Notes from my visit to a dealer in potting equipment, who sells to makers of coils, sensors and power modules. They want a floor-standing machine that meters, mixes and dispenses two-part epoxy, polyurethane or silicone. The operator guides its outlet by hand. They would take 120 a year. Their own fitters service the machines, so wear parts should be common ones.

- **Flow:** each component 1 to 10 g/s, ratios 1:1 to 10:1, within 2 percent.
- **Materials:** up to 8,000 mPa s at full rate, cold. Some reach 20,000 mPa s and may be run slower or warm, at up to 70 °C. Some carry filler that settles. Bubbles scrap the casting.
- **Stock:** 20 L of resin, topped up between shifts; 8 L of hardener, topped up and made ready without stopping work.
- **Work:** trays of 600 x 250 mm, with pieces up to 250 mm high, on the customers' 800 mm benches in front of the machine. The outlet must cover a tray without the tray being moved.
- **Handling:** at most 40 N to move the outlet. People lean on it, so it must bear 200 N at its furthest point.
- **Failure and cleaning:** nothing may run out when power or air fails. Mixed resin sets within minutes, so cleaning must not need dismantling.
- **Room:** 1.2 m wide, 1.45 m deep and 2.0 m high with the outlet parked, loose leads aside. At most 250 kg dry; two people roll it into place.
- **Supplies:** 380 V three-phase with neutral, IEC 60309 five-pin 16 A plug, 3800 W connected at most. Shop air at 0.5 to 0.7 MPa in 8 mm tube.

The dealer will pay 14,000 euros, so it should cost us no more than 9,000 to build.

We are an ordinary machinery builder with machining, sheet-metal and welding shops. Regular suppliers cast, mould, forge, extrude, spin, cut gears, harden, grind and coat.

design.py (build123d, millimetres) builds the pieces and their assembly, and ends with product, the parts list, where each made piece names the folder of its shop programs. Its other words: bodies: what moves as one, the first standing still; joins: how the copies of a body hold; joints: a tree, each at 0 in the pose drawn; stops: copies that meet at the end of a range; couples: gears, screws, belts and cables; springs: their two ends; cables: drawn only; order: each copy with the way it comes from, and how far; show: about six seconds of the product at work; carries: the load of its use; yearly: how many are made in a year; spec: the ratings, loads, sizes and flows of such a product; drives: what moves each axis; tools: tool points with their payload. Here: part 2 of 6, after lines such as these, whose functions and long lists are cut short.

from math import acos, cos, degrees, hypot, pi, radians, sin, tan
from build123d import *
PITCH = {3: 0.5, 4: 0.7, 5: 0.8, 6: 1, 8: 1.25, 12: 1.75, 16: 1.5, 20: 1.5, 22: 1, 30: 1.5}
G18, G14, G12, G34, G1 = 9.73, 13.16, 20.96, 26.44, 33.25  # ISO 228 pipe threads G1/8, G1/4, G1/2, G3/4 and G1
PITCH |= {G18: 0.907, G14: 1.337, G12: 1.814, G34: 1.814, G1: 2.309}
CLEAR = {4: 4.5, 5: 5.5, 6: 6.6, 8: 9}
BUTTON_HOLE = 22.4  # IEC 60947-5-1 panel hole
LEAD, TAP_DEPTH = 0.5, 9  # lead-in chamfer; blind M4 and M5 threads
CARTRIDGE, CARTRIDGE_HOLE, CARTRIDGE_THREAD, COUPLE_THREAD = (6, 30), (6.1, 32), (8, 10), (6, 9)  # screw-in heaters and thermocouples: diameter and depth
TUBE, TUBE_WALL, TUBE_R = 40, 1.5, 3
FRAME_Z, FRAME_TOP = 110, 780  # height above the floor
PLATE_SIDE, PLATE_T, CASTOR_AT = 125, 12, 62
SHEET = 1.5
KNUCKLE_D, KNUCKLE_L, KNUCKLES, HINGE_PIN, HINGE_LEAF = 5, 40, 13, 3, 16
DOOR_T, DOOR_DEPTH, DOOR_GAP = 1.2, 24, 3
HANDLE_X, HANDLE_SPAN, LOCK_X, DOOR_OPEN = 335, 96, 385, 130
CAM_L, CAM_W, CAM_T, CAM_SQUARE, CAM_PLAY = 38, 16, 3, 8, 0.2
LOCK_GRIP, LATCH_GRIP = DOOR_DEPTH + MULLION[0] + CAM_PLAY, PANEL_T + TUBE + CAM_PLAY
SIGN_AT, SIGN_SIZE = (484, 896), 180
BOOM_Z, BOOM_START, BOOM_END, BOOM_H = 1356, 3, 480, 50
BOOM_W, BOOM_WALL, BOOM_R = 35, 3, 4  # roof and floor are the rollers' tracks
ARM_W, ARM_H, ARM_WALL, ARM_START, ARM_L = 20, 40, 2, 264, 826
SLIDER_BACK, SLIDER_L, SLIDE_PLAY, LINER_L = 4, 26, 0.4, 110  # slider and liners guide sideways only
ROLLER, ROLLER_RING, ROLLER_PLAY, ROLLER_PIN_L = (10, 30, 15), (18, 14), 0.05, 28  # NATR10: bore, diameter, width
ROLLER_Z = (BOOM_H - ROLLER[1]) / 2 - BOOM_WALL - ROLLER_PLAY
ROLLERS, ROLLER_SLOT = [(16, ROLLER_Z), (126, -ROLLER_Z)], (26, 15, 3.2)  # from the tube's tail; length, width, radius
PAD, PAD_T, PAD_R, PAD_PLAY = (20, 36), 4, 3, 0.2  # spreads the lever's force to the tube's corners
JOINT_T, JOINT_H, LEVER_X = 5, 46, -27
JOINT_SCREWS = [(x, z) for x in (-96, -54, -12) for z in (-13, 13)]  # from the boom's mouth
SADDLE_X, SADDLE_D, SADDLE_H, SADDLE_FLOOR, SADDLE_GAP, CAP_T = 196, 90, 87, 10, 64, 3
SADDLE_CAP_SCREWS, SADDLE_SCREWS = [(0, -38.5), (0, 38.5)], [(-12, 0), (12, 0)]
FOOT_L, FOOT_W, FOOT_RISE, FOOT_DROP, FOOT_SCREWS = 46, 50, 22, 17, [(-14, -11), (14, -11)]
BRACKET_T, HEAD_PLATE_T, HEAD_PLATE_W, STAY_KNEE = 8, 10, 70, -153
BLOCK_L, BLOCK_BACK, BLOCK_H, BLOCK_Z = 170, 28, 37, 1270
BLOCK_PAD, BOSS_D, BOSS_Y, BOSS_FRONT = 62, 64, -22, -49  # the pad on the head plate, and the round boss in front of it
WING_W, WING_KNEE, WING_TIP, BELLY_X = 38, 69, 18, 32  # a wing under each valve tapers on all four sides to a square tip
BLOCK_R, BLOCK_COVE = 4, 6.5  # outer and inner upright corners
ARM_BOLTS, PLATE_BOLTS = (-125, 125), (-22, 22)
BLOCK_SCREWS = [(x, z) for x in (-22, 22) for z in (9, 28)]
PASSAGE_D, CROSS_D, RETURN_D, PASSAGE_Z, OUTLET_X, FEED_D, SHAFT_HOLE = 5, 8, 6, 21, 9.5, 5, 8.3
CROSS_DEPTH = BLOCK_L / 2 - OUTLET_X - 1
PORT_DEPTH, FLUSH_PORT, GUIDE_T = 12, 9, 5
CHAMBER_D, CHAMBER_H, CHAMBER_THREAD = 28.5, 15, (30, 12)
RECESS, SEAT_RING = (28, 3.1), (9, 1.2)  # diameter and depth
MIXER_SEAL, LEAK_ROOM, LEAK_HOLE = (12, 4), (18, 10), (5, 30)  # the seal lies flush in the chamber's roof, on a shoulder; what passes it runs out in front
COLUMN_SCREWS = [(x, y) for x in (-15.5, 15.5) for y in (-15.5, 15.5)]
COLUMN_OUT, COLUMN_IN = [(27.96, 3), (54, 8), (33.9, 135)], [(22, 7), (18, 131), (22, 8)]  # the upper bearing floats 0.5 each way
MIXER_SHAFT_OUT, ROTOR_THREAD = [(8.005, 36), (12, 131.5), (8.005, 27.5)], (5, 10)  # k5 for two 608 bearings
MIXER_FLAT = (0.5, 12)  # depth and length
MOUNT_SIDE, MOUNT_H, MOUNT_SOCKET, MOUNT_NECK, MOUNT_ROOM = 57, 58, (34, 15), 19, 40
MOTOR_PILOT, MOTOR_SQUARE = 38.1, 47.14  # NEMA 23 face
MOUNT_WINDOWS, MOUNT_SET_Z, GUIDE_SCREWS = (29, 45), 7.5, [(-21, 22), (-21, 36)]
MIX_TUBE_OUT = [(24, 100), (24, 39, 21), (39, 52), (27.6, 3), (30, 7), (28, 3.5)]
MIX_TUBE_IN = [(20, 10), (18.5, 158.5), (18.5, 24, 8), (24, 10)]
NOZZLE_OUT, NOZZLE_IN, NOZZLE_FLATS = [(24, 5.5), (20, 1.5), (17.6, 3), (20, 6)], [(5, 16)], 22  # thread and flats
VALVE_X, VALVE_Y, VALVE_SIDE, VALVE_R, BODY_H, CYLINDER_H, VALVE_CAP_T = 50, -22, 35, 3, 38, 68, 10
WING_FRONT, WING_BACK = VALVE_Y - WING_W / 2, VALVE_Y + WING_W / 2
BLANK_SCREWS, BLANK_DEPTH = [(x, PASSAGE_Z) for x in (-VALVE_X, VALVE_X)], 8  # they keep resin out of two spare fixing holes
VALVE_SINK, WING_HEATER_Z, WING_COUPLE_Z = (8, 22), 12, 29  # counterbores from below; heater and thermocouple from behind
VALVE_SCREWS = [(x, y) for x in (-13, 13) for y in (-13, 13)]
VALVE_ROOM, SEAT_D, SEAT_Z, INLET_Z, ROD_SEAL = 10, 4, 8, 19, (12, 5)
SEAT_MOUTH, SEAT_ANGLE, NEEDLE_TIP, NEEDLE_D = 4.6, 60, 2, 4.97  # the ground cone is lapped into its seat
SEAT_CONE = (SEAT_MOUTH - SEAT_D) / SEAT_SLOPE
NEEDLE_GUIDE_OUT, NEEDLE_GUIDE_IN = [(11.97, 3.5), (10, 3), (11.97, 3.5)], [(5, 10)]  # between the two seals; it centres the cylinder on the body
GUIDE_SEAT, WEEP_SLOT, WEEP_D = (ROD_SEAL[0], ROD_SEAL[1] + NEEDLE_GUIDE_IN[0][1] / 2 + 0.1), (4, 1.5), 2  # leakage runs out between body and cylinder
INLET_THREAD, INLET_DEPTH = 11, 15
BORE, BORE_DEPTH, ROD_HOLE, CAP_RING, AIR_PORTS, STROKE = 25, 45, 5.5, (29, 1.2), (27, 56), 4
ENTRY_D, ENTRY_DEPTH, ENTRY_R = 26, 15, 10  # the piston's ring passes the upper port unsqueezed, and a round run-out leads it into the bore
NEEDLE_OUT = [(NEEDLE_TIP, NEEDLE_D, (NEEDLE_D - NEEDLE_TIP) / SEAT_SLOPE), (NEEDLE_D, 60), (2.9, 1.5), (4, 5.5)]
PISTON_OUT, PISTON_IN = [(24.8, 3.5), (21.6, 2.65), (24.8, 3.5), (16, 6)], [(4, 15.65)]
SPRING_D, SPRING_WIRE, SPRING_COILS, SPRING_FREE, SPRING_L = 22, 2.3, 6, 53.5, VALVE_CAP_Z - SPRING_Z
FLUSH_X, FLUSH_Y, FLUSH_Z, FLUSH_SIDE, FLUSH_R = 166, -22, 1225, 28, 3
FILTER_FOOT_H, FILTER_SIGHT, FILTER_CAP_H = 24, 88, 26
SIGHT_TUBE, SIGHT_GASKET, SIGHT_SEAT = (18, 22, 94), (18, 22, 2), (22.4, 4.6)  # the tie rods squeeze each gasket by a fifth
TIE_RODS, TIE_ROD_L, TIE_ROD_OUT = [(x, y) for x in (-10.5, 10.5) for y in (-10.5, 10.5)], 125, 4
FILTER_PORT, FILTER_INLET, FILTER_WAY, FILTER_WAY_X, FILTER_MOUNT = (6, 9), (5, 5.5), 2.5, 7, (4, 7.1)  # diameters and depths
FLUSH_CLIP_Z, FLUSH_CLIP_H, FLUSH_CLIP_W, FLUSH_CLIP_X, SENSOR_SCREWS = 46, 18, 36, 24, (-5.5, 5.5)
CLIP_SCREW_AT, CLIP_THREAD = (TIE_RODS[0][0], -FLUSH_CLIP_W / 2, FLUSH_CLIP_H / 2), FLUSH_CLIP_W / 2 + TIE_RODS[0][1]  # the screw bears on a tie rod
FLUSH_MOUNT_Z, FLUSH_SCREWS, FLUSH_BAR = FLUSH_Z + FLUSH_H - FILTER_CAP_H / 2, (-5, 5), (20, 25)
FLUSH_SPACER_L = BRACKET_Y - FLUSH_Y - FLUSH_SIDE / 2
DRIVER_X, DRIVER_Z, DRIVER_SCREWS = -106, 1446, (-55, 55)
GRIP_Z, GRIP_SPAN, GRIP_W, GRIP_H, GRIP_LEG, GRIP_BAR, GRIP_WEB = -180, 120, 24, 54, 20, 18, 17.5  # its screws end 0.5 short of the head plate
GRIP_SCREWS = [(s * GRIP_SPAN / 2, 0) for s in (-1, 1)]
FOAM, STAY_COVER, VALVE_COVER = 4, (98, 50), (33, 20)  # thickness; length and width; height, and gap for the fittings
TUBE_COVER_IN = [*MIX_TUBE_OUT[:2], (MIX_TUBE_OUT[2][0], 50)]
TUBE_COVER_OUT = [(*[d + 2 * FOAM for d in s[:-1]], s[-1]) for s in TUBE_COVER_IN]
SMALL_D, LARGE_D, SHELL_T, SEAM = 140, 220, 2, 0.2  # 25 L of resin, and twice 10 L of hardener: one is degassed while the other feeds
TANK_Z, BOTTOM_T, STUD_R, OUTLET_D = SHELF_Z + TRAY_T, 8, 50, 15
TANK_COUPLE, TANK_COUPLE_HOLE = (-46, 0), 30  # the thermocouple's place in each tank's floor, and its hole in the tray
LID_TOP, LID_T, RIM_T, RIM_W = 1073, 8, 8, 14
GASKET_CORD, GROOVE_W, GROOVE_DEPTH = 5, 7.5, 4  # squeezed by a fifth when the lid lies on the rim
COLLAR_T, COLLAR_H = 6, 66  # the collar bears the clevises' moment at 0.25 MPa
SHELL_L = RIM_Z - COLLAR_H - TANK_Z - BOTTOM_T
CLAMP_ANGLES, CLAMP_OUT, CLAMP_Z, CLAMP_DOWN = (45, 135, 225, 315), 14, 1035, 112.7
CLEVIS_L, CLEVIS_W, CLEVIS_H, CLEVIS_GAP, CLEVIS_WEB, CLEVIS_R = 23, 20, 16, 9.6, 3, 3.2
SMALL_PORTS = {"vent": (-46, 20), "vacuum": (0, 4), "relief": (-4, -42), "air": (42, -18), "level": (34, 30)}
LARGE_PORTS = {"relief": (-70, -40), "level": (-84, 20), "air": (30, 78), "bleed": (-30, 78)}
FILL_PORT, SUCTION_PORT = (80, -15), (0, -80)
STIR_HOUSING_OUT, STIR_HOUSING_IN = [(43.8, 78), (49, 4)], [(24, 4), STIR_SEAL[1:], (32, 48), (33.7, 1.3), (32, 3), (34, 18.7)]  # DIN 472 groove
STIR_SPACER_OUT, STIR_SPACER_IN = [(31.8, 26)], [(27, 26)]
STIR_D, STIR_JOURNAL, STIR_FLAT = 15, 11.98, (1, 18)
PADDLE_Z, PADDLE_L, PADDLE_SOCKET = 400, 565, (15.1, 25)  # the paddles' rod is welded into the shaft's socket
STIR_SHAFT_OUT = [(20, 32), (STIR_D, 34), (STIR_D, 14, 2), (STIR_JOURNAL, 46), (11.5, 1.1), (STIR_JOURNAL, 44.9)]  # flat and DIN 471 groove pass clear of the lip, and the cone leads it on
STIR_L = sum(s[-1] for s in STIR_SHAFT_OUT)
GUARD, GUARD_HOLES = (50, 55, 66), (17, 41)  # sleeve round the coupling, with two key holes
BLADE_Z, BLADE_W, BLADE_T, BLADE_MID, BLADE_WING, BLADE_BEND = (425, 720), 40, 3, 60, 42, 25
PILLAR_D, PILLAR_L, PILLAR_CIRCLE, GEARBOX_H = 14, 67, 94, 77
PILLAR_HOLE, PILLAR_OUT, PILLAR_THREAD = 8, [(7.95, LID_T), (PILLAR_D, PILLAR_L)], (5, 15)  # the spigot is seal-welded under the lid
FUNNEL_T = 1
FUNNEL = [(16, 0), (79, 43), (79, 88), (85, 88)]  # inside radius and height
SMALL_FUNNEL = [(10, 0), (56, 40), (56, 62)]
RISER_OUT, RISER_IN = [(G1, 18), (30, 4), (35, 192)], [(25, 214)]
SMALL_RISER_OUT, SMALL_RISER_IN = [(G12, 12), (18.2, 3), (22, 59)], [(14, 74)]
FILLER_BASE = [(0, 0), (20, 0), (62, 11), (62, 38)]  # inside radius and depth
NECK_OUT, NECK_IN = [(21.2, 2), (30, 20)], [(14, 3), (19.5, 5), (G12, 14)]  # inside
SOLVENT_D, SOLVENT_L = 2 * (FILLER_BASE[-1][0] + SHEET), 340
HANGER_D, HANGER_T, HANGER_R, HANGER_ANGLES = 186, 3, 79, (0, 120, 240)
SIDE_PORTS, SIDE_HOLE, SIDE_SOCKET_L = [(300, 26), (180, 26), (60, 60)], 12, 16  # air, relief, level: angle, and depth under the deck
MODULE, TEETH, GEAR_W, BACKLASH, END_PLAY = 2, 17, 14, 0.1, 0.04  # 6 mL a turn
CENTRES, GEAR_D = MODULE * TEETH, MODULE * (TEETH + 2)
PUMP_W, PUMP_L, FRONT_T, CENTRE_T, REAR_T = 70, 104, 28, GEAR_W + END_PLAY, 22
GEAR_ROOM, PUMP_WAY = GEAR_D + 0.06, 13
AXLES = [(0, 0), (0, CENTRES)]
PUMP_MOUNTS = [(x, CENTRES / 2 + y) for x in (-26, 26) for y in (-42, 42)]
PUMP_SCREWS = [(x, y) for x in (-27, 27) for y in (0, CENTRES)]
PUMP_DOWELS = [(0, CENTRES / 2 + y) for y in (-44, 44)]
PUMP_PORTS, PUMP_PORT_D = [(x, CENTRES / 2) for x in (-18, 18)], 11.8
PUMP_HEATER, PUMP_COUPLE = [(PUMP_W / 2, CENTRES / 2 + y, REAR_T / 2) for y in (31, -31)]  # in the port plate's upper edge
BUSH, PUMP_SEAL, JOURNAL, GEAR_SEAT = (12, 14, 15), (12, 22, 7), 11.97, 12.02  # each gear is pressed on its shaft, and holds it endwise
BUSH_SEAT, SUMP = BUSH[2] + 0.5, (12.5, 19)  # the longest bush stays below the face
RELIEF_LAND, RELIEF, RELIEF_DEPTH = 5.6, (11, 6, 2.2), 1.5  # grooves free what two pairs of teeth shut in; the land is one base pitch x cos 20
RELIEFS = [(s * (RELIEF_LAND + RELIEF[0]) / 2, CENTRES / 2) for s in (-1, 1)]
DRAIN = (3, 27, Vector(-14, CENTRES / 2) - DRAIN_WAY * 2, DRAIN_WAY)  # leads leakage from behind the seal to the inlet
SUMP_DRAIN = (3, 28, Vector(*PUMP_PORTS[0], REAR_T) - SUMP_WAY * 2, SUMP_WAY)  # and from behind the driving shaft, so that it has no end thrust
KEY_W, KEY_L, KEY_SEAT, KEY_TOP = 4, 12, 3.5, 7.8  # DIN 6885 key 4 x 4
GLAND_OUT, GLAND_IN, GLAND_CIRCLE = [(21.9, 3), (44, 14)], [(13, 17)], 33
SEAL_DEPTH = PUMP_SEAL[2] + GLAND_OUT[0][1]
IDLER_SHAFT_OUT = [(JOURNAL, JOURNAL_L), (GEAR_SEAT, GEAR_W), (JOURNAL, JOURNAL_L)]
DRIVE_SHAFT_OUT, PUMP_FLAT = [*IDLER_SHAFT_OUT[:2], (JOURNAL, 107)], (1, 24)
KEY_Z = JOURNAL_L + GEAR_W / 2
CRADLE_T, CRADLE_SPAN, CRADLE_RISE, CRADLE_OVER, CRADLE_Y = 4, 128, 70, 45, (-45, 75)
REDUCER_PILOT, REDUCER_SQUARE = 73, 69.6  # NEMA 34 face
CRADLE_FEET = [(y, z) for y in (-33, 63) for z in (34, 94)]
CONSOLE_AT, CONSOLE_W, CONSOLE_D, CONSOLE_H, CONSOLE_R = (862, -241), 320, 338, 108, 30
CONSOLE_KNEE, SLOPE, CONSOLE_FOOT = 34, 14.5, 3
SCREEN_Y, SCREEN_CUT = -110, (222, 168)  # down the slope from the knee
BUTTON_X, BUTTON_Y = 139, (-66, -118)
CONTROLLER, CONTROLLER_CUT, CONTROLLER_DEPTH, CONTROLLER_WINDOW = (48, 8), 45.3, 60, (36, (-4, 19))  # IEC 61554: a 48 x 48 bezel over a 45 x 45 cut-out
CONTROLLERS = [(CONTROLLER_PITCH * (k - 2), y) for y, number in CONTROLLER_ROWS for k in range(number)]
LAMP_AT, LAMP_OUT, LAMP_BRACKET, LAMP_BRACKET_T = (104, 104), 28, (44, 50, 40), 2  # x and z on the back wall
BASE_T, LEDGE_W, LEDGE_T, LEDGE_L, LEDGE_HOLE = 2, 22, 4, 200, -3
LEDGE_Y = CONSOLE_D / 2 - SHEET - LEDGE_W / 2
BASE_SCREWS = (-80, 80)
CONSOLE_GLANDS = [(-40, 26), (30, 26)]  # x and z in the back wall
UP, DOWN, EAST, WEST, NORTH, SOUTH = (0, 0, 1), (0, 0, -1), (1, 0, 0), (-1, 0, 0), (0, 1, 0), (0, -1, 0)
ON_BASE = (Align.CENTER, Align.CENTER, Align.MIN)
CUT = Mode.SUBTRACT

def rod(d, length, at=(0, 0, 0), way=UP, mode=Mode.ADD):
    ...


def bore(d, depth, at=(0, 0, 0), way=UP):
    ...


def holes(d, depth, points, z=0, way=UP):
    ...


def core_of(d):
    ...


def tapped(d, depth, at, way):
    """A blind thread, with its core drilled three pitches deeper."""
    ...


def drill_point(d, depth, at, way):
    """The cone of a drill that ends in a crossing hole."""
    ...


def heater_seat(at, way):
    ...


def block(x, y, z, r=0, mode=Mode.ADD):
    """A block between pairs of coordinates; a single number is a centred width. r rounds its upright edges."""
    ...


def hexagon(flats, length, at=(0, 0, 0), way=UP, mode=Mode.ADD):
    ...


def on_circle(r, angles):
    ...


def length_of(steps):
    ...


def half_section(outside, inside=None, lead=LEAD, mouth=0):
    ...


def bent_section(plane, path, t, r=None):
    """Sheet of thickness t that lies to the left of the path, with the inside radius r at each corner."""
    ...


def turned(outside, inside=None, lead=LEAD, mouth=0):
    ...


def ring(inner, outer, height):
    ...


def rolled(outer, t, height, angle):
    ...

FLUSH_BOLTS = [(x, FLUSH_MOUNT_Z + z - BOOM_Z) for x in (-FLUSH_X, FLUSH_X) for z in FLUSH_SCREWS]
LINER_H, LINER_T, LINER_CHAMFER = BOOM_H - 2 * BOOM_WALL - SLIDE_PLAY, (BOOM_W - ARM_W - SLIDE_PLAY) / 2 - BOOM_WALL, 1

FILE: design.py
def make_liner():
    with BuildPart() as p:
        block((-LINER_L, 0), LINER_H, (0, LINER_T))
        chamfer(p.edges().filter_by(Axis.X).group_by(Axis.Z)[0], LINER_CHAMFER)
        holes(4, LINER_T, JOINT_SCREWS)
        with BuildSketch(), Locations((LEVER_X, 0)):
            RectangleRounded(PAD[0] + 2 * PAD_PLAY, PAD[1] + 2 * PAD_PLAY, PAD_R + PAD_PLAY)
        extrude(amount=LINER_T, mode=CUT)
    return p.part


def make_clamp_pad():
    with BuildPart() as p:
        block(*PAD, (0, PAD_T), PAD_R)
    return p.part


def make_joint_plate():
    with BuildPart() as p:
        block((-LINER_L, 0), JOINT_H, (0, JOINT_T), 2)
        holes(CLEAR[4], JOINT_T, JOINT_SCREWS)
        bore(6, JOINT_T, (LEVER_X, 0, 0))
    return p.part


SLIDER_W, SLIDER_H, SLIDER_GAP = BOOM_W - 2 * BOOM_WALL - SLIDE_PLAY, LINER_H - 1, ARM_W + 0.1


def make_tail_slider():  # a fork over the tube's tail, and the buffer at both ends of the reach
    with BuildPart() as p:
        block(SLIDER_H, SLIDER_W, (-SLIDER_BACK, SLIDER_L), 2)
        block(SLIDER_H, SLIDER_GAP, (0, SLIDER_L), mode=CUT)
        bore(ROLLER[0], SLIDER_W, (ROLLER_Z, -SLIDER_W / 2, ROLLERS[0][0]), NORTH)
    return p.part


FOOT_GAP = BOOM_W + 0.4


def make_saddle_foot():
    with BuildPart() as p:
        block(FOOT_L, FOOT_W, (-FOOT_DROP, FOOT_RISE))
        block(FOOT_L, FOOT_GAP, (-FOOT_DROP, 0), mode=CUT)
        for x, z in FOOT_SCREWS:
            bore(5, FOOT_W, (x, -FOOT_W / 2, z), NORTH)
        for x, y in SADDLE_SCREWS:
            tapped(5, 12, (x, y, FOOT_RISE), DOWN)
    return p.part


def make_saddle():
    with BuildPart() as p:
        Cylinder(SADDLE_D / 2, SADDLE_H, align=ON_BASE)
        block(SADDLE_D, SADDLE_GAP, (SADDLE_FLOOR, SADDLE_H), mode=CUT)
        holes(CLEAR[5], SADDLE_FLOOR, SADDLE_SCREWS)
        for x, y in SADDLE_CAP_SCREWS:
            tapped(4, TAP_DEPTH, (x, y, SADDLE_H), DOWN)
    return p.part


def make_saddle_cap():
    with BuildPart() as p:
        Cylinder(SADDLE_D / 2, CAP_T, align=ON_BASE)
        holes(CLEAR[4], CAP_T, SADDLE_CAP_SCREWS)
    return p.part


# ================================================================ head
BLOCK_BOLTS = [(x, BLOCK_Z + z - BOOM_Z) for x, z in BLOCK_SCREWS]
BRACKET_HOLES = {CLEAR[6]: [(x, 0) for x in ARM_BOLTS + PLATE_BOLTS], CLEAR[5]: BLOCK_BOLTS, CLEAR[4]: FLUSH_BOLTS + [(DRIVER_X, DRIVER_Z + z - BOOM_Z) for z in DRIVER_SCREWS], 5: [(0, GRIP_Z + z) for z, _ in GRIP_SCREWS]}


def make_head_bracket():
    """Cross bar for the sight filters, with an upright for the driver and the tapered stay that guards the mixing tube."""
    bar, tip = ARM_H / 2, FLUSH_X + FLUSH_BAR[0] / 2
    right = [(20, -253), (46, STAY_KNEE), (46, -bar), (tip, -bar), (tip, bar)]
    top = DRIVER_Z - BOOM_Z + 68
    upright = [(DRIVER_X + 20, bar), (DRIVER_X + 20, top), (DRIVER_X - 20, top), (DRIVER_X - 20, bar)]
    with BuildPart() as p:
        with BuildSketch() as plan:
            Polygon(*right, *upright, *[(-x, z) for x, z in right[::-1]], align=None)
            fillet(plan.vertices(), 4)
        extrude(amount=BRACKET_T)
        for d, points in BRACKET_HOLES.items():
            holes(d, BRACKET_T, points)
    return p.part


def make_head_plate():
    with BuildPart() as p:
        block(HEAD_PLATE_W, (STAY_KNEE, ARM_H / 2), (0, HEAD_PLATE_T), 2)
        holes(6, HEAD_PLATE_T, [(x, 0) for x in PLATE_BOLTS])
        holes(CLEAR[5], HEAD_PLATE_T, BLOCK_BOLTS)
    return p.part


WING_END = (PASSAGE_Z - WING_TIP / 2, PASSAGE_Z + WING_TIP / 2)
WING_BELLY, WING_ROOF = [(BELLY_X, 0), (BLOCK_L / 2, WING_END[0])], [(WING_KNEE, BLOCK_H), (BLOCK_L / 2, WING_END[1])]


def mixing_block_plan():
    tip, half = BLOCK_L / 2, WING_TIP / 2
    right = [(BLOCK_PAD / 2, BLOCK_BACK), (BLOCK_PAD / 2, WING_BACK), (WING_KNEE, WING_BACK), (tip, VALVE_Y + half), (tip, VALVE_Y - half), (WING_KNEE, WING_FRONT)]
    with BuildSketch() as plan:
        Polygon(*right[::-1], *[(-x, y) for x, y in right], align=None)
        with Locations((0, BOSS_Y)):
            Circle(BOSS_D / 2)
        with Locations((0, BOSS_FRONT)):
            Rectangle(BOSS_D, BOSS_D, align=(Align.CENTER, Align.MAX), mode=CUT)
        fillet([v for v in plan.vertices() if abs(v.X) < VALVE_X and BOSS_FRONT + 1 < v.Y < 0], BLOCK_COVE)
        fillet([plan.vertices().sort_by_distance((side * x, y, 0))[0] for side in (-1, 1) for x, y in (right[k] for k in (0, 2, 5))], BLOCK_R)
    return plan.sketch


def make_mixing_block():
    front_side = WING_BELLY + WING_ROOF[::-1]
    with BuildPart() as p:
        extrude(mixing_block_plan(), BLOCK_H)
        with BuildSketch(Plane.XZ):
            Polygon(*front_side, *[(-x, z) for x, z in front_side[::-1]], align=None)
        extrude(amount=BLOCK_L, both=True, mode=Mode.INTERSECT)
        bore(CHAMBER_D, CHAMBER_H)
        bore(*CHAMBER_THREAD)
        bore(SHAFT_HOLE, BLOCK_H)
        bore(*MIXER_SEAL, (0, 0, CHAMBER_H))
        bore(*LEAK_ROOM, (0, 0, BLOCK_H), DOWN)
        bore(LEAK_HOLE[0], BLOCK_L, (0, 0, LEAK_HOLE[1]), SOUTH)
        bore(*RECESS, (0, 0, BLOCK_H), DOWN)
        for x, y in COLUMN_SCREWS:
            tapped(4, TAP_DEPTH, (x, y, BLOCK_H), DOWN)
        for x, z in BLOCK_SCREWS:
            tapped(5, TAP_DEPTH, (x, BLOCK_BACK, z), SOUTH)
        for side in (-1, 1):  # the two passages stay apart down to the chamber: along the wing, back through the boss, and down
            valve, screws = (side * VALVE_X, VALVE_Y, BLOCK_H), [(side * VALVE_X + x, VALVE_Y + y) for x, y in VALVE_SCREWS]
            bore(*SEAT_RING, valve, DOWN)
            bore(FEED_D, BLOCK_H - PASSAGE_Z, valve, DOWN)
            bore(CROSS_D, CROSS_DEPTH, (side * BLOCK_L / 2, VALVE_Y, PASSAGE_Z), (-side, 0, 0))
            drill_point(CROSS_D, CROSS_DEPTH, (side * BLOCK_L / 2, VALVE_Y, PASSAGE_Z), (-side, 0, 0))
            tapped(G18, FLUSH_PORT, (side * BLOCK_L / 2, VALVE_Y, PASSAGE_Z), (-side, 0, 0))
            bore(RETURN_D, -BOSS_FRONT, (side * OUTLET_X, BOSS_FRONT, PASSAGE_Z), NORTH)
            tapped(G18, FLUSH_PORT, (side * OUTLET_X, BOSS_FRONT, PASSAGE_Z), NORTH)
            bore(PASSAGE_D, PASSAGE_Z + 2, (side * OUTLET_X, 0, 0))
            holes(CLEAR[4], BLOCK_H, screws)
            holes(*VALVE_SINK, screws)
            heater_seat((side * VALVE_X, WING_BACK, WING_HEATER_Z), SOUTH)
            tapped(*COUPLE_THREAD, (side * VALVE_X, WING_BACK, WING_COUPLE_Z), SOUTH)
        for x, z in BLANK_SCREWS:
            tapped(4, BLANK_DEPTH, (x, WING_FRONT, z), NORTH)
    return p.part


def make_valve_body():
    with BuildPart() as p:
        block(VALVE_SIDE, VALVE_SIDE, (0, BODY_H), VALVE_R)
        bore(SEAT_D, BODY_H)
        bore(VALVE_ROOM, BODY_H - SEAT_Z, (0, 0, BODY_H), DOWN)
        with Locations((0, 0, SEAT_Z - SEAT_CONE)):
            Cone(SEAT_D / 2, SEAT_MOUTH / 2, SEAT_CONE, align=ON_BASE, mode=CUT)
        bore(*GUIDE_SEAT, (0, 0, BODY_H), DOWN)
        block(WEEP_SLOT[0], VALVE_SIDE, (BODY_H - WEEP_SLOT[1], BODY_H), mode=CUT)
        bore(G14, INLET_THREAD, (VALVE_SIDE / 2, 0, INLET_Z), WEST)
        bore(core_of(G14), INLET_DEPTH, (VALVE_SIDE / 2, 0, INLET_Z), WEST)
        holes(CLEAR[4], BODY_H, VALVE_SCREWS)
    return p.part


def make_air_cylinder():
    with BuildPart() as p:
        block(VALVE_SIDE, VALVE_SIDE, (0, CYLINDER_H), VALVE_R)
        bore(BORE, BORE_DEPTH, (0, 0, CYLINDER_H), DOWN)
        with BuildSketch(Plane.XZ) as entry:
            with Locations((0, CYLINDER_H)):
                Rectangle(ENTRY_D / 2, ENTRY_DEPTH + ENTRY_R, align=(Align.MIN, Align.MAX))
            fillet(entry.vertices().group_by(Axis.X)[-1].sort_by(Axis.Y)[0], ENTRY_R)
        revolve(axis=Axis.Z, mode=CUT)
        bore(*CAP_RING, (0, 0, CYLINDER_H), DOWN)
        bore(ROD_HOLE, CYLINDER_H)
        bore(*GUIDE_SEAT)
        for x, y in VALVE_SCREWS:
            tapped(4, TAP_DEPTH, (x, y, 0), UP)
            tapped(4, TAP_DEPTH, (x, y, CYLINDER_H), DOWN)
        for z in AIR_PORTS:
            bore(5, VALVE_SIDE / 2, (0, 0, z), SOUTH)
    return p.part


def make_cylinder_cap():
    with BuildPart() as p:
        block(VALVE_SIDE, VALVE_SIDE, (0, VALVE_CAP_T), VALVE_R)
        holes(CLEAR[4], VALVE_CAP_T, VALVE_SCREWS)
        bore(6, VALVE_CAP_T)
    return p.part


def make_piston():
    return turned(PISTON_OUT, PISTON_IN)


def make_needle():
    return turned(NEEDLE_OUT)


def make_needle_guide():
    with BuildPart() as p:
        revolve(half_section(NEEDLE_GUIDE_OUT, NEEDLE_GUIDE_IN, mouth=LEAD), Axis.Z)
        bore(WEEP_D, ROD_SEAL[0], (0, -ROD_SEAL[0] / 2, length_of(NEEDLE_GUIDE_OUT) / 2), NORTH)
    return p.part


def make_valve_spring():
    return ring(SPRING_D - 2 * SPRING_WIRE, SPRING_D, SPRING_L)


def make_mixer_column():
    with BuildPart() as p:
        revolve(half_section(COLUMN_OUT, COLUMN_IN, mouth=LEAD), Axis.Z)
        holes(CLEAR[4], COLUMN_OUT[1][1], COLUMN_SCREWS, COLUMN_OUT[0][1])
    return p.part


def flat(d, top, size):
    """The flat for a set screw, on the +x side of a shaft's end."""
    block((d / 2 - size[0], d), 2 * d, (top - size[1], top), mode=CUT)


def make_mixer_shaft():
    with BuildPart() as p:
        revolve(half_section(MIXER_SHAFT_OUT), Axis.Z)
        tapped(*ROTOR_THREAD, (0, 0, 0), UP)
        flat(MIXER_SHAFT_OUT[-1][0], length_of(MIXER_SHAFT_OUT), MIXER_FLAT)
    return p.part


MOTOR_SCREWS = [(x * MOTOR_SQUARE / 2, y * MOTOR_SQUARE / 2) for x in (-1, 1) for y in (-1, 1)]


def make_motor_mount():
    with BuildPart() as p:
        block(MOUNT_SIDE, MOUNT_SIDE, (0, MOUNT_H), 3)
        bore(*MOUNT_SOCKET)
        bore(MOUNT_NECK, MOUNT_H)
        bore(MOTOR_PILOT + 0.1, MOUNT_ROOM, (0, 0, MOUNT_H), DOWN)
        for x, y in MOTOR_SCREWS:
            tapped(4, TAP_DEPTH, (x, y, MOUNT_H), DOWN)
        for z in MOUNT_WINDOWS:  # key holes for the coupling
            bore(8, MOUNT_SIDE, (0, 0, z), SOUTH)
        for way in (SOUTH, NORTH):
            bore(5, MOUNT_SIDE, (0, 0, MOUNT_SET_Z), way)
        for x, z in GUIDE_SCREWS:
            tapped(4, TAP_DEPTH, (x, -MOUNT_SIDE / 2, z), NORTH)
    return p.part


def make_hose_guide():
    with BuildPart() as p:
        with BuildSketch() as plan:
            Polygon((-29, 14), (-9, 14), (-9, 121), (-108, 121), (-108, 69), (-29, 69), align=None)
            fillet(plan.vertices(), 3)
            with Locations((-76, 105), (-42, 105)):
                SlotOverall(9, 4, mode=CUT)  # for a cable tie
        extrude(amount=GUIDE_T)
        holes(CLEAR[4], GUIDE_T, GUIDE_SCREWS)
    return p.part


def make_filter_foot():
    with BuildPart() as p:
        block(FLUSH_SIDE, FLUSH_SIDE, (0, FILTER_FOOT_H), FLUSH_R)
        bore(*SIGHT_SEAT, (0, 0, FILTER_FOOT_H), DOWN)
        for x, y in TIE_RODS:
            tapped(4, TAP_DEPTH, (x, y, FILTER_FOOT_H), DOWN)
    return p.part


def make_filter_cap():
    """The inlet in its side leads down into the glass; the outlet rises from inside the element."""
    with BuildPart() as p:
        block(FLUSH_SIDE, FLUSH_SIDE, (0, FILTER_CAP_H), FLUSH_R)
        bore(*SIGHT_SEAT)
        holes(CLEAR[4], FILTER_CAP_H, TIE_RODS)
        tapped(*FILTER_PORT, (0, 0, SIGHT_SEAT[1]), UP)
        tapped(*FILTER_PORT, (0, 0, FILTER_CAP_H), DOWN)
        tapped(*FILTER_INLET, (FLUSH_SIDE / 2, 0, FILTER_CAP_H / 2), WEST)
        bore(FILTER_WAY, FILTER_CAP_H / 2, (FILTER_WAY_X, 0, 0))
        for side in (-1, 1):  # it mounts either way round
            for z in FLUSH_SCREWS:
                tapped(*FILTER_MOUNT, (0, side * FLUSH_SIDE / 2, FILTER_CAP_H / 2 + z), (0, -side, 0))
    return p.part


def make_flush_clip():
    """Slides on the tie rods, and holds the solvent sensor beside the glass."""
    with BuildPart() as p:
        block((-FLUSH_CLIP_W / 2, FLUSH_CLIP_X), FLUSH_CLIP_W, (0, FLUSH_CLIP_H), 2)
        bore(SIGHT_SEAT[0], FLUSH_CLIP_H)
        holes(CLEAR[4], FLUSH_CLIP_H, TIE_RODS)
        tapped(4, CLIP_THREAD, CLIP_SCREW_AT, NORTH)
        drill_point(core_of(4), CLIP_THREAD + 3 * PITCH[4], CLIP_SCREW_AT, NORTH)
        for y in SENSOR_SCREWS:
            tapped(*FILTER_MOUNT, (FLUSH_CLIP_X, y, FLUSH_CLIP_H / 2), WEST)
    return p.part


def make_mixing_tube():
    return turned(MIX_TUBE_OUT, MIX_TUBE_IN)


def make_nozzle():
    with BuildPart() as p:
        revolve(half_section(NOZZLE_OUT, NOZZLE_IN), Axis.Z)
        with BuildSketch(), GridLocations(1, 2 * NOZZLE_FLATS, 1, 2):
            Rectangle(NOZZLE_FLATS, NOZZLE_FLATS)
        extrude(amount=NOZZLE_OUT[0][1] - 1, mode=CUT)
    return p.part


# ================================================================ tanks
def shell_angle(d):
    return 360 - degrees(2 * SEAM / d)


def make_small_shell():
    return rolled(SMALL_D, SHELL_T, SHELL_L, shell_angle(SMALL_D))


def make_large_shell():
    return rolled(LARGE_D, SHELL_T, SHELL_L, shell_angle(LARGE_D))


def make_small_collar():
    return rolled(SMALL_D, COLLAR_T, COLLAR_H, shell_angle(SMALL_D))


def make_large_collar():
    return rolled(LARGE_D, COLLAR_T, COLLAR_H, shell_angle(LARGE_D))


def tank_bottom(d):
    with BuildPart() as p:
        rod(d, BOTTOM_T)
        bore(OUTLET_D, BOTTOM_T)
        holes(G14, BOTTOM_T, [TANK_COUPLE])
    return p.part


def make_small_bottom():
    return tank_bottom(SMALL_D)


def make_large_bottom():
    return tank_bottom(LARGE_D)


def lid_gasket(d):  # round cord, its ends glued together
    return make_o_ring(d - SHELL_T - GASKET_CORD, GASKET_CORD)


def grooved_rim(d):
    middle = d - SHELL_T
    with BuildPart() as p:
        revolve(half_section([(middle + RIM_W, RIM_T)], [(middle - RIM_W, RIM_T)], 0), Axis.Z)
        with BuildSketch(Plane.XY.offset(RIM_T)):
            Circle((middle + GROOVE_W) / 2)
            Circle((middle - GROOVE_W) / 2, mode=CUT)
        extrude(amount=-GROOVE_DEPTH, mode=CUT)
    return p.part


def make_small_rim():
    return grooved_rim(SMALL_D)


def make_large_rim():
    return grooved_rim(LARGE_D)


def make_small_gasket():
    return lid_gasket(SMALL_D)


def make_large_gasket():
    return lid_gasket(LARGE_D)


def lid_outline(d):
    """A disc with a slotted ear for each swing bolt."""
    r = d / 2 + CLAMP_OUT
    with BuildSketch() as plan:
        Circle(r - 2)
        with PolarLocations(r - 7, len(CLAMP_ANGLES), CLAMP_ANGLES[0]):
            Circle(19)
        fillet([v for v in plan.vertices() if abs(hypot(v.X, v.Y) - r + 2) < 0.01 and abs(v.Y) > 1], 20)
        with PolarLocations(r + 10, len(CLAMP_ANGLES), CLAMP_ANGLES[0]):
            SlotCenterToCenter(20, CLEAR[8], mode=CUT)
    return plan.sketch


def make_small_lid():
    with BuildPart() as p:
        extrude(lid_outline(SMALL_D), LID_T)
        holes(G14, LID_T, SMALL_PORTS.values())
    return p.part


PILLARS = on_circle(PILLAR_CIRCLE / 2, (45, 135, 225, 315))


def make_large_lid():
    with BuildPart() as p:
        extrude(lid_outline(LARGE_D), LID_T)
        holes(G14, LID_T, LARGE_PORTS.values())
        bore(G1, LID_T, (*FILL_PORT, 0))
        bore(G34, LID_T, (*SUCTION_PORT, 0))
        bore(STIR_HOUSING_OUT[0][0] + 0.4, LID_T)
        holes(PILLAR_HOLE, LID_T, PILLARS)
    return p.part


def make_clevis():
    with BuildPart() as p:
        block(CLEVIS_H, CLEVIS_W, (0, CLEVIS_L))
        with BuildSketch(Plane.YZ):
            with Locations((0, CLEVIS_WEB + CLEVIS_L)):
                RectangleRounded(CLEVIS_GAP, 2 * CLEVIS_L, CLEVIS_R)
        extrude(amount=CLEVIS_H, both=True, mode=CUT)
        bore(8, CLEVIS_W, (0, -CLEVIS_W / 2, CLAMP_OUT), NORTH)
    return p.part


def make_stirrer_housing():
    return turned(STIR_HOUSING_OUT, STIR_HOUSING_IN, mouth=LEAD)


def make_stirrer_spacer():
    return turned(STIR_SPACER_OUT, STIR_SPACER_IN)


def make_coupling_guard():
    with BuildPart() as p:
        add(ring(*GUARD))
        for z in GUARD_HOLES:
            bore(7, GUARD[1], (0, 0, z), WEST)
    return p.part


def make_stirrer_shaft():
    with BuildPart() as p:
        revolve(half_section(STIR_SHAFT_OUT), Axis.Z)
        bore(*PADDLE_SOCKET)
        flat(STIR_JOURNAL, STIR_L, STIR_FLAT)
    return p.part


def make_paddle_rod():
    with BuildPart() as p:
        rod(STIR_D, PADDLE_L)
    return p.part


def make_stirrer_blade():
    x, y = BLADE_MID / 2 + BLADE_WING * cos(radians(BLADE_BEND)), BLADE_WING * sin(radians(BLADE_BEND))
    with BuildPart() as p:
        extrude(bent_section(Plane.XY, [(-x, -y), (-BLADE_MID / 2, 0), (BLADE_MID / 2, 0), (x, y)], BLADE_T, 4), BLADE_W / 2, both=True)
    return p.part


def make_motor_pillar():
    with BuildPart() as p:
        revolve(half_section(PILLAR_OUT), Axis.Z)
        tapped(*PILLAR_THREAD, (0, 0, length_of(PILLAR_OUT)), DOWN)
    return p.part


SPIN_R = 4


def spun(profile, t, hole):
    with BuildPart() as p:
        revolve(bent_section(Plane.XZ, profile[::-1], t, SPIN_R), Axis.Z)
        bore(hole, 3 * t, (0, 0, -2 * t))
    return p.part


def make_funnel():
    return spun([(0, 0), *FUNNEL], FUNNEL_T, RISER_IN[0][0])


def make_small_funnel():
    return spun([(0, 0), *SMALL_FUNNEL], FUNNEL_T, SMALL_RISER_IN[0][0])


FILLER_HOLE = 21.4


def make_filler_base():
    return spun(FILLER_BASE, SHEET, FILLER_HOLE)


def make_riser():
    return turned(RISER_OUT, RISER_IN)


def make_small_riser():
    return turned(SMALL_RISER_OUT, SMALL_RISER_IN)


def make_filler_neck():
    return turned(NECK_OUT, NECK_IN)


SIDE_SOCKETS = [Plane((x, y, SOLVENT_L - drop), x_dir=UP, z_dir=(x, y, 0)) for a, drop in SIDE_PORTS for x, y in on_circle(SOLVENT_D / 2, [a])]
HANGER_STUDS = on_circle(HANGER_R, HANGER_ANGLES)


def make_solvent_shell():
    with BuildPart() as p:
        revolve(half_section([(SOLVENT_D, SOLVENT_L)], [(SOLVENT_D - 2 * SHEET, SOLVENT_L)], 0), Axis.Z, shell_angle(SOLVENT_D))
        for socket in SIDE_SOCKETS:
            bore(SIDE_HOLE, 3 * SHEET, socket.origin, -socket.z_dir)
    return p.part


def make_tank_hanger():
    with BuildPart() as p:
        rod(HANGER_D, HANGER_T)
        bore(SOLVENT_D + 0.4, HANGER_T)
        holes(10, HANGER_T, HANGER_STUDS)
    return p.part


# ================================================================ metering pumps
def pump_plate(t):
    block(PUMP_W, ((CENTRES - PUMP_L) / 2, (CENTRES + PUMP_L) / 2), (0, t), 3)
    holes(CLEAR[6], t, PUMP_MOUNTS)
    holes(6, t, PUMP_DOWELS)


def gear_face(z, way):
    """Bush seats and relief grooves of a side plate."""
    holes(BUSH[1], BUSH_SEAT, AXLES, z, way)
    with BuildSketch(Plane.XY.offset(z)) as grooves, Locations(*RELIEFS):
        RectangleRounded(*RELIEF)
    extrude(grooves.sketch, RELIEF_DEPTH, dir=way, mode=CUT)


def make_pump_front_plate():
    with BuildPart() as p:
        pump_plate(FRONT_T)
        gear_face(0, UP)
        bore(GLAND_IN[0][0], FRONT_T)
        bore(*DRAIN)
        bore(PUMP_SEAL[1], SEAL_DEPTH, (0, 0, FRONT_T), DOWN)
        for x, y in PUMP_SCREWS:
            tapped(6, 12, (x, y, 0), UP)
        for x, y in GLAND_SCREWS:
            tapped(4, TAP_DEPTH, (x, y, FRONT_T), DOWN)
    return p.part


def make_pump_centre_plate():
    with BuildPart() as p:
        pump_plate(CENTRE_T)
        with BuildSketch():
            with Locations(*AXLES):
                Circle(GEAR_ROOM / 2)
            with Locations((0, CENTRES / 2)):
                SlotCenterToCenter(PUMP_PORTS[1][0] - PUMP_PORTS[0][0], PUMP_WAY)
        extrude(amount=CENTRE_T, mode=CUT)
        holes(CLEAR[6], CENTRE_T, PUMP_SCREWS)
    return p.part


def make_pump_port_plate():
    with BuildPart() as p:
        pump_plate(REAR_T)
        gear_face(REAR_T, DOWN)
        bore(*SUMP, (0, 0, REAR_T), DOWN)
        bore(*SUMP_DRAIN)
        holes(CLEAR[6], REAR_T, PUMP_SCREWS)
        holes(PUMP_PORT_D, REAR_T, PUMP_PORTS)
        holes(G14, PORT_DEPTH, PUMP_PORTS)
        heater_seat(PUMP_HEATER, WEST)
        tapped(*COUPLE_THREAD, PUMP_COUPLE, WEST)
    return p.part

def make_pump_gear():
    pitch, pressure = CENTRES / 2, radians(20)
    base, root = pitch * cos(pressure), pitch - 1.25 * MODULE
    half = (pi * MODULE / 2 - BACKLASH) / CENTRES + tan(pressure) - pressure
    radii = [base + (GEAR_D / 2 - base) * (k / 6) ** 1.5 for k in range(7)]
    polar = [(root, half + 0.045), (root + 0.25, half + 0.014), (root + 0.8, half + 0.001)] + [(r, half - tan(acos(base / r)) + acos(base / r)) for r in radii]
    flank = [Vector(r * cos(a), r * sin(a)) for r, a in polar]
    other = [Vector(v.X, -v.Y) for v in flank]
    with BuildPart() as p:
        with BuildSketch():
            with BuildLine():
                for k in range(TEETH):
                    rising, falling = ([v.rotate(Axis.Z, k * 360 / TEETH) for v in side] for side in (other, flank))
                    Spline(*rising)
                    RadiusArc(rising[-1], falling[-1], -GEAR_D / 2)
                    Spline(*falling[::-1])
                    Line(falling[0], rising[0].rotate(Axis.Z, 360 / TEETH))
            make_face()
            Circle(BUSH[0] / 2, mode=CUT)
            Rectangle(KEY_TOP, KEY_W, align=(Align.MIN, Align.CENTER), mode=CUT)
        extrude(amount=GEAR_W)
    return p.part


def key_outline():
    with BuildSketch(Plane((KEY_SEAT, 0, KEY_Z), x_dir=UP, z_dir=EAST)) as seat:
        SlotOverall(KEY_L, KEY_W)
    return seat.sketch


def make_pump_shaft():
    with BuildPart() as p:
        revolve(half_section(DRIVE_SHAFT_OUT), Axis.Z)
        extrude(key_outline(), KEY_W, mode=CUT)
        flat(JOURNAL, length_of(DRIVE_SHAFT_OUT), PUMP_FLAT)
    return p.part


def make_idler_shaft():
    with BuildPart() as p:
        revolve(half_section(IDLER_SHAFT_OUT), Axis.Z)
        extrude(key_outline(), KEY_W, mode=CUT)
    return p.part


GLAND_SCREWS = on_circle(GLAND_CIRCLE / 2, (30, 150, 270))
REDUCER_SCREWS = [(x * REDUCER_SQUARE / 2, y * REDUCER_SQUARE / 2) for x in (-1, 1) for y in (-1, 1)]


def make_pump_gland():
    with BuildPart() as p:
        revolve(half_section(GLAND_OUT, GLAND_IN), Axis.Z)
        holes(CLEAR[4], length_of(GLAND_OUT), GLAND_SCREWS)
    return p.part


def make_pump_cradle():
    with BuildPart() as p:
        extrude(bent_section(Plane.XZ.offset(-CRADLE_Y[0]), [(CRADLE_OVER, CRADLE_SPAN), (-CRADLE_RISE, CRADLE_SPAN), (-CRADLE_RISE, 0), (CRADLE_OVER, 0)], CRADLE_T), CRADLE_Y[1] - CRADLE_Y[0], dir=NORTH)
        bore(GLAND_OUT[1][0] + 0.5, CRADLE_T)
        holes(CLEAR[6], CRADLE_T, PUMP_MOUNTS)
        holes(10, CRADLE_T, REDUCER_SCREWS)  # for the driver
        bore(REDUCER_PILOT + 0.5, CRADLE_T, (0, 0, CRADLE_SPAN), DOWN)
        holes(CLEAR[6], CRADLE_T, REDUCER_SCREWS, CRADLE_SPAN, DOWN)
        for y, z in CRADLE_FEET:
            bore(CLEAR[6], CRADLE_T, (-CRADLE_RISE, y, z), EAST)
    return p.part


# ================================================================ console
def console_roof(extra=0):
    """The underside of the console's top, from front to back."""
    front = -CONSOLE_D / 2 - extra
    return [(front, CONSOLE_H - (CONSOLE_KNEE - front) * tan(radians(SLOPE))), (CONSOLE_KNEE, CONSOLE_H), (CONSOLE_D / 2 + extra, CONSOLE_H)]


DESK = Pos(0, CONSOLE_KNEE, CONSOLE_H) * Rot(SLOPE, 0, 0) * Pos(0, 0, SHEET)
BUTTONS = [(x, y) for y in BUTTON_Y for x in (-BUTTON_X, BUTTON_X)]


def make_console_wall():
    roof = console_roof(5)
    with BuildPart() as form:
        block(CONSOLE_W, CONSOLE_D, (0, CONSOLE_H), CONSOLE_R)
        with BuildSketch(Plane.YZ):
            Polygon(roof[0], roof[1], (roof[0][0], CONSOLE_H), align=None)
        extrude(amount=CONSOLE_W, both=True, mode=CUT)
    with BuildPart() as p:
        thicken([face for face in form.faces() if abs(face.normal_at().Z) < 0.01], -SHEET)
        block(SEAM, (0, CONSOLE_D), (0, CONSOLE_H), mode=CUT)  # butt weld
        for x, z in CONSOLE_GLANDS:
            bore(BUTTON_HOLE, SHEET, (x, CONSOLE_D / 2, z), SOUTH)
    return p.part


def make_console_top():
    with BuildPart() as p:
        extrude(bent_section(Plane.YZ, console_roof(), SHEET), CONSOLE_W / 2, both=True)
        fillet([e for e in p.edges() if abs(e.length - SHEET) < 0.01 and abs(e.center().Y) > CONSOLE_D / 2 - 1], CONSOLE_R)
        with BuildSketch(Plane(DESK)):
            with Locations((0, SCREEN_Y)):
                RectangleRounded(*SCREEN_CUT, 1)
            with Locations(*BUTTONS):
                Circle(BUTTON_HOLE / 2)
        extrude(amount=-SHEET, mode=CUT)
        with BuildSketch(Plane.XY.offset(CONSOLE_H)), Locations(*CONTROLLERS):
            RectangleRounded(CONTROLLER_CUT, CONTROLLER_CUT, 0.8)
        extrude(amount=SHEET, mode=CUT)
    return p.part


def make_lamp_bracket():
    width, out, drop = LAMP_BRACKET
    with BuildPart() as p:
        extrude(bent_section(Plane.YZ, [(out, 0), (0, 0), (0, -drop)], LAMP_BRACKET_T), width / 2, both=True)
        fillet(p.edges().filter_by(Axis.Z).group_by(Axis.Y)[-1], width / 2 - 2)
        bore(BUTTON_HOLE, LAMP_BRACKET_T, (0, LAMP_OUT, 0), DOWN)
    return p.part


def make_console_ledge():
    with BuildPart() as p:
        block(LEDGE_L, LEDGE_W, (0, LEDGE_T))
        holes(4, LEDGE_T, [(x, LEDGE_HOLE) for x in BASE_SCREWS])
    return p.part


def make_console_base():
    with BuildPart() as p:
        block(CONSOLE_W - 2 * SHEET - 1.5, CONSOLE_D - 2 * SHEET - 1.5, (0, BASE_T), CONSOLE_R - 2)
        holes(CLEAR[4], BASE_T, [(x, side * (LEDGE_Y + LEDGE_HOLE)) for x in BASE_SCREWS for side in (-1, 1)])
    return p.part


def make_flush_spacer():
    with BuildPart() as p:
        block(*FLUSH_BAR, (0, FLUSH_SPACER_L))
        holes(CLEAR[4], FLUSH_SPACER_L, [(0, z) for z in FLUSH_SCREWS])
    return p.part


# ================================================================ standard parts
CAP_HEAD, BUTTON_HEAD, HEX_KEY = {4: 7, 5: 8.5, 6: 10, 8: 13}, {4: 7.6, 5: 9.5}, {4: 3, 5: 4, 6: 5, 8: 6}
NUT = {4: (7, 3.2), 5: (8, 4.7), 6: (10, 5.2), 8: (13, 6.8), 12: (18, 10.8), 22: (27, 5), G12: (27, 6)}


def make_cap_screw(d, length):
    with BuildPart() as p:
        rod(CAP_HEAD[d], d)
        chamfer(p.edges().sort_by(Axis.Z)[-1], d / 10)
        rod(d, length, way=DOWN)
        hexagon(HEX_KEY[d], 0.55 * d, (0, 0, d), DOWN, CUT)
    return p.part


def make_button_screw(d, length):
    with BuildPart() as p:
        revolve(half_section([(BUTTON_HEAD[d], 0.1 * d), (BUTTON_HEAD[d], 1.5 * d, 0.27 * d), (1.5 * d, 0.9 * d, 0.18 * d)], lead=0), Axis.Z)
        rod(d, length, way=DOWN)
        hexagon(0.6 * d, 0.35 * d, (0, 0, 0.55 * d), DOWN, CUT)
    return p.part


def make_set_screw(d, length):
    with BuildPart() as p:
        rod(d, length, way=DOWN)
        chamfer(p.edges().sort_by(Axis.Z)[0], 0.5)
        hexagon(d / 2, d / 2, way=DOWN, mode=CUT)
    return p.part


def make_tapping_screw(length):
    with BuildPart() as p:
        revolve(half_section([(8, 2), (8, 5.2, 1.4)], lead=0), Axis.Z)
        block(4, 0.9, (1.6, 4), mode=CUT)
        block(0.9, 4, (1.6, 4), mode=CUT)
        rod(4.2, length, way=DOWN)
    return p.part


def make_nut(d, height=None):
    with BuildPart() as p:
        hexagon(NUT[d][0], height or NUT[d][1])
        bore(d, 2 * d)
    return p.part


def make_tie_rod():
    with BuildPart() as p:
        rod(4, TIE_ROD_L, way=DOWN)
    return p.part


def make_pin(d, length):
    return turned([(d, length)])


def make_o_ring(inner, cord):
    with BuildPart() as p:
        Torus((inner + cord) / 2, cord / 2)
    return p.part


def make_ptfe_seal(d, outer, width):
    """A U-jacket, open at z = 0 toward the pressure. It is drawn as fitted, without the spring that spreads its lips."""
    with BuildPart() as p:
        add(ring(d, outer, width))
        add(ring(d + 1.2, outer - 1.2, 0.6 * width), mode=CUT)
    return p.part


def make_inner_ring(d, outer, width):
    return ring(d, d + 0.32 * (outer - d), width)


def make_outer_ring(d, outer, width):
    return ring(d + 0.32 * (outer - d) + 0.1, outer, width)


def make_clinch_nut():
    with BuildPart() as p:
        rod(11, 4)
        rod(8.7, 0.9, way=DOWN)
        bore(6, 6, (0, 0, -1))
    return p.part


def make_key():
    with BuildPart() as p:
        extrude(key_outline(), KEY_W)
    return p.part


CIRCLIPS = {"Circlip": (23.9, 28.5, 1.2), "Shaft circlip": (11.5, 15, 1), "Bore circlip": (29.1, 33.7, 1.2)}  # at their mean width


def make_circlip(inner, outer, t):
    with BuildPart() as p:
        add(ring(inner, outer, t))
        block((0, outer), 3, (0, t), mode=CUT)
    return p.part


def make_pivot_screw():
    with BuildPart() as p:
        add(make_cap_screw(8, 7.5))  # an angled key swings in the door's open back
        rod(5.9, 19, way=DOWN)
    return p.part


def make_door_bush():
    return turned([(8, 6), (13, DOOR_GAP)], [(6.1, 6 + DOOR_GAP)], 0)


def make_grommet(hole, t, way):
    return turned([(hole, hole + 2, 1.5), (hole, t), (hole + 4, hole, 1.5)], [(way, t + 3)], 0)


STUD_FLANGE = 2


def make_bonding_stud():
    return turned([(14, STUD_FLANGE), (5, 9)], lead=0)


def make_hanger_stud():  # the nut clamps the hanger to the flange, and doesn't strain the weld
    return turned([(16, STUD_FLANGE), (8, 14)], lead=0)


def make_swing_bolt():
    with BuildPart() as p:
        rod(18, 9, (0, -4.5, 0), NORTH)
        rod(8, 46)
        bore(8.2, 9, (0, -4.5, 0), NORTH)
    return p.part


def make_eye_nut():
    with BuildPart() as p:
        Cone(10, 7.5, 8.5, align=ON_BASE)
        with Locations((0, 0, 19)):
            Torus(14, 3.6, rotation=(0, 90, 0))
        bore(8, 12)
    return p.part


# ================================================================ bought units
CASTOR_H = FRAME_Z - PLATE_T


def make_castor():
    with BuildPart() as p:
        rod(12, 14)
        rod(56, 18, way=DOWN)
        with BuildSketch(Plane.XZ):
            Polygon((-20, -18), (20, -18), (32, -74), (12, -74), align=None)
        extrude(amount=19, both=True)
        block(120, 32, (-80, -18), mode=CUT)
        rod(10, 38, (22, -19, 37.5 - CASTOR_H), NORTH)
    return p.part


def make_castor_wheel():
    with BuildPart() as p:
        rod(75, 31, (22, -15.5, 37.5 - CASTOR_H), NORTH)
        fillet(p.edges().filter_by(GeomType.CIRCLE), 5)
        bore(10, 31, (22, -15.5, 37.5 - CASTOR_H), NORTH)
    return p.part


def make_levelling_foot():
    with BuildPart() as p:
        revolve(half_section([(60, 8), (60, 22, 10), (12, 110)], lead=0), Axis.Z)
        hexagon(17, 10, (0, 0, 18))
    return p.part


def make_door_handle():
    with BuildPart() as p:
        rod(10, HANDLE_SPAN + 24, (-HANDLE_SPAN / 2 - 12, 0, 28), EAST)
        for x in (-HANDLE_SPAN / 2, HANDLE_SPAN / 2):
            rod(9, 28, (x, 0, 0))
            bore(4, 12, (x, 0, 0))
    return p.part


def make_head_handle():
    with BuildPart() as p:
        block(GRIP_SPAN + GRIP_LEG, GRIP_W, (0, GRIP_H), 8)
        chamfer(p.edges().group_by(Axis.Z)[-1], 3)
        block(GRIP_SPAN - GRIP_LEG, GRIP_W, (0, GRIP_H - GRIP_BAR), mode=CUT)
        holes(CLEAR[5], GRIP_H, GRIP_SCREWS)
        holes(10, GRIP_H, GRIP_SCREWS, GRIP_WEB)
    return p.part


def make_stay_cover():
    with BuildPart() as p:
        block(*STAY_COVER, (0, FOAM))
    return p.part


def make_valve_cover():  # wound round a valve, and open at its fittings
    (height, gap), side = VALVE_COVER, VALVE_SIDE + 2 * FOAM
    with BuildPart() as p:
        block(side, side, (0, height), VALVE_R + FOAM)
        block(VALVE_SIDE, VALVE_SIDE, (0, height), VALVE_R, CUT)
        block((0, side), gap, (0, height), mode=CUT)
    return p.part


def make_tube_cover():
    return turned(TUBE_COVER_OUT, TUBE_COVER_IN)


def make_lock_housing(grip):
    with BuildPart() as p:
        revolve(half_section([(28, 2), (28, 24, 2)], lead=0), Axis.Z)
        rod(22, 12, way=DOWN)
        rod(19, grip - 0.1, way=DOWN)
        bore(14.06, grip, way=DOWN)
        bore(18.2, 10, (0, 0, -6))
    return p.part


def lock_spindle(grip):
    rod(18, 10, (0, 0, -6))
    rod(14, grip, way=DOWN)
    block(CAM_SQUARE, CAM_SQUARE, (0.2 - grip - CAM_T, -grip))
    tapped(5, TAP_DEPTH, (0, 0, -grip - CAM_T), UP)


def make_lock_insert():  # takes a 5 mm double-bit key
    with BuildPart() as p:
        lock_spindle(LOCK_GRIP)
        bore(14, 8, (0, 0, 4), DOWN)
        rod(5, 8, (0, 0, 4), DOWN)
        block(10, 2, (-4, 1))
    return p.part


def make_latch_wing():
    with BuildPart() as p:
        lock_spindle(LATCH_GRIP)
        rod(18, 6)
        block(44, 5, (4.5, 17), 2)
    return p.part


def make_lock_cam():
    with BuildPart() as p:
        block((-CAM_W / 2, CAM_L), CAM_W, (-CAM_T, 0), 5)
        chamfer(p.edges().group_by(Axis.Z)[-1], 1)  # its lead-in
        block(CAM_SQUARE + 0.1, CAM_SQUARE + 0.1, (-CAM_T, 0), mode=CUT)
    return p.part


def make_hinge_leaf(side):  # -1 is the fixed leaf, which holds the pin
    r, length = KNUCKLE_D / 2, KNUCKLES * KNUCKLE_L
    with BuildPart() as p:
        block(tuple(sorted((0, side * HINGE_LEAF))), length, (0, r - HINGE_PIN / 2))
        rod(KNUCKLE_D, length, (0, -length / 2, r), NORTH)
        for k in range(side < 0, KNUCKLES, 2):
            bore(KNUCKLE_D + 3, KNUCKLE_L + 0.2, (0, k * KNUCKLE_L - length / 2 - 0.1, r), NORTH)
        if side < 0:
            rod(HINGE_PIN - 0.1, length, (0, -length / 2, r), NORTH)
        else:
            bore(HINGE_PIN, length, (0, -length / 2, r), NORTH)
    return p.part


def make_warning_sign():
    with BuildPart() as p:
        block(SIGN_SIZE, SIGN_SIZE, (0, 0.5), 2)
    return p.part


def make_tube_plug():
    with BuildPart() as p:
        block(ARM_H, ARM_W, (0, 3), TUBE_R)
        block(ARM_H - 2 * ARM_WALL, ARM_W - 2 * ARM_WALL, (-10, 0), 2)
    return p.part
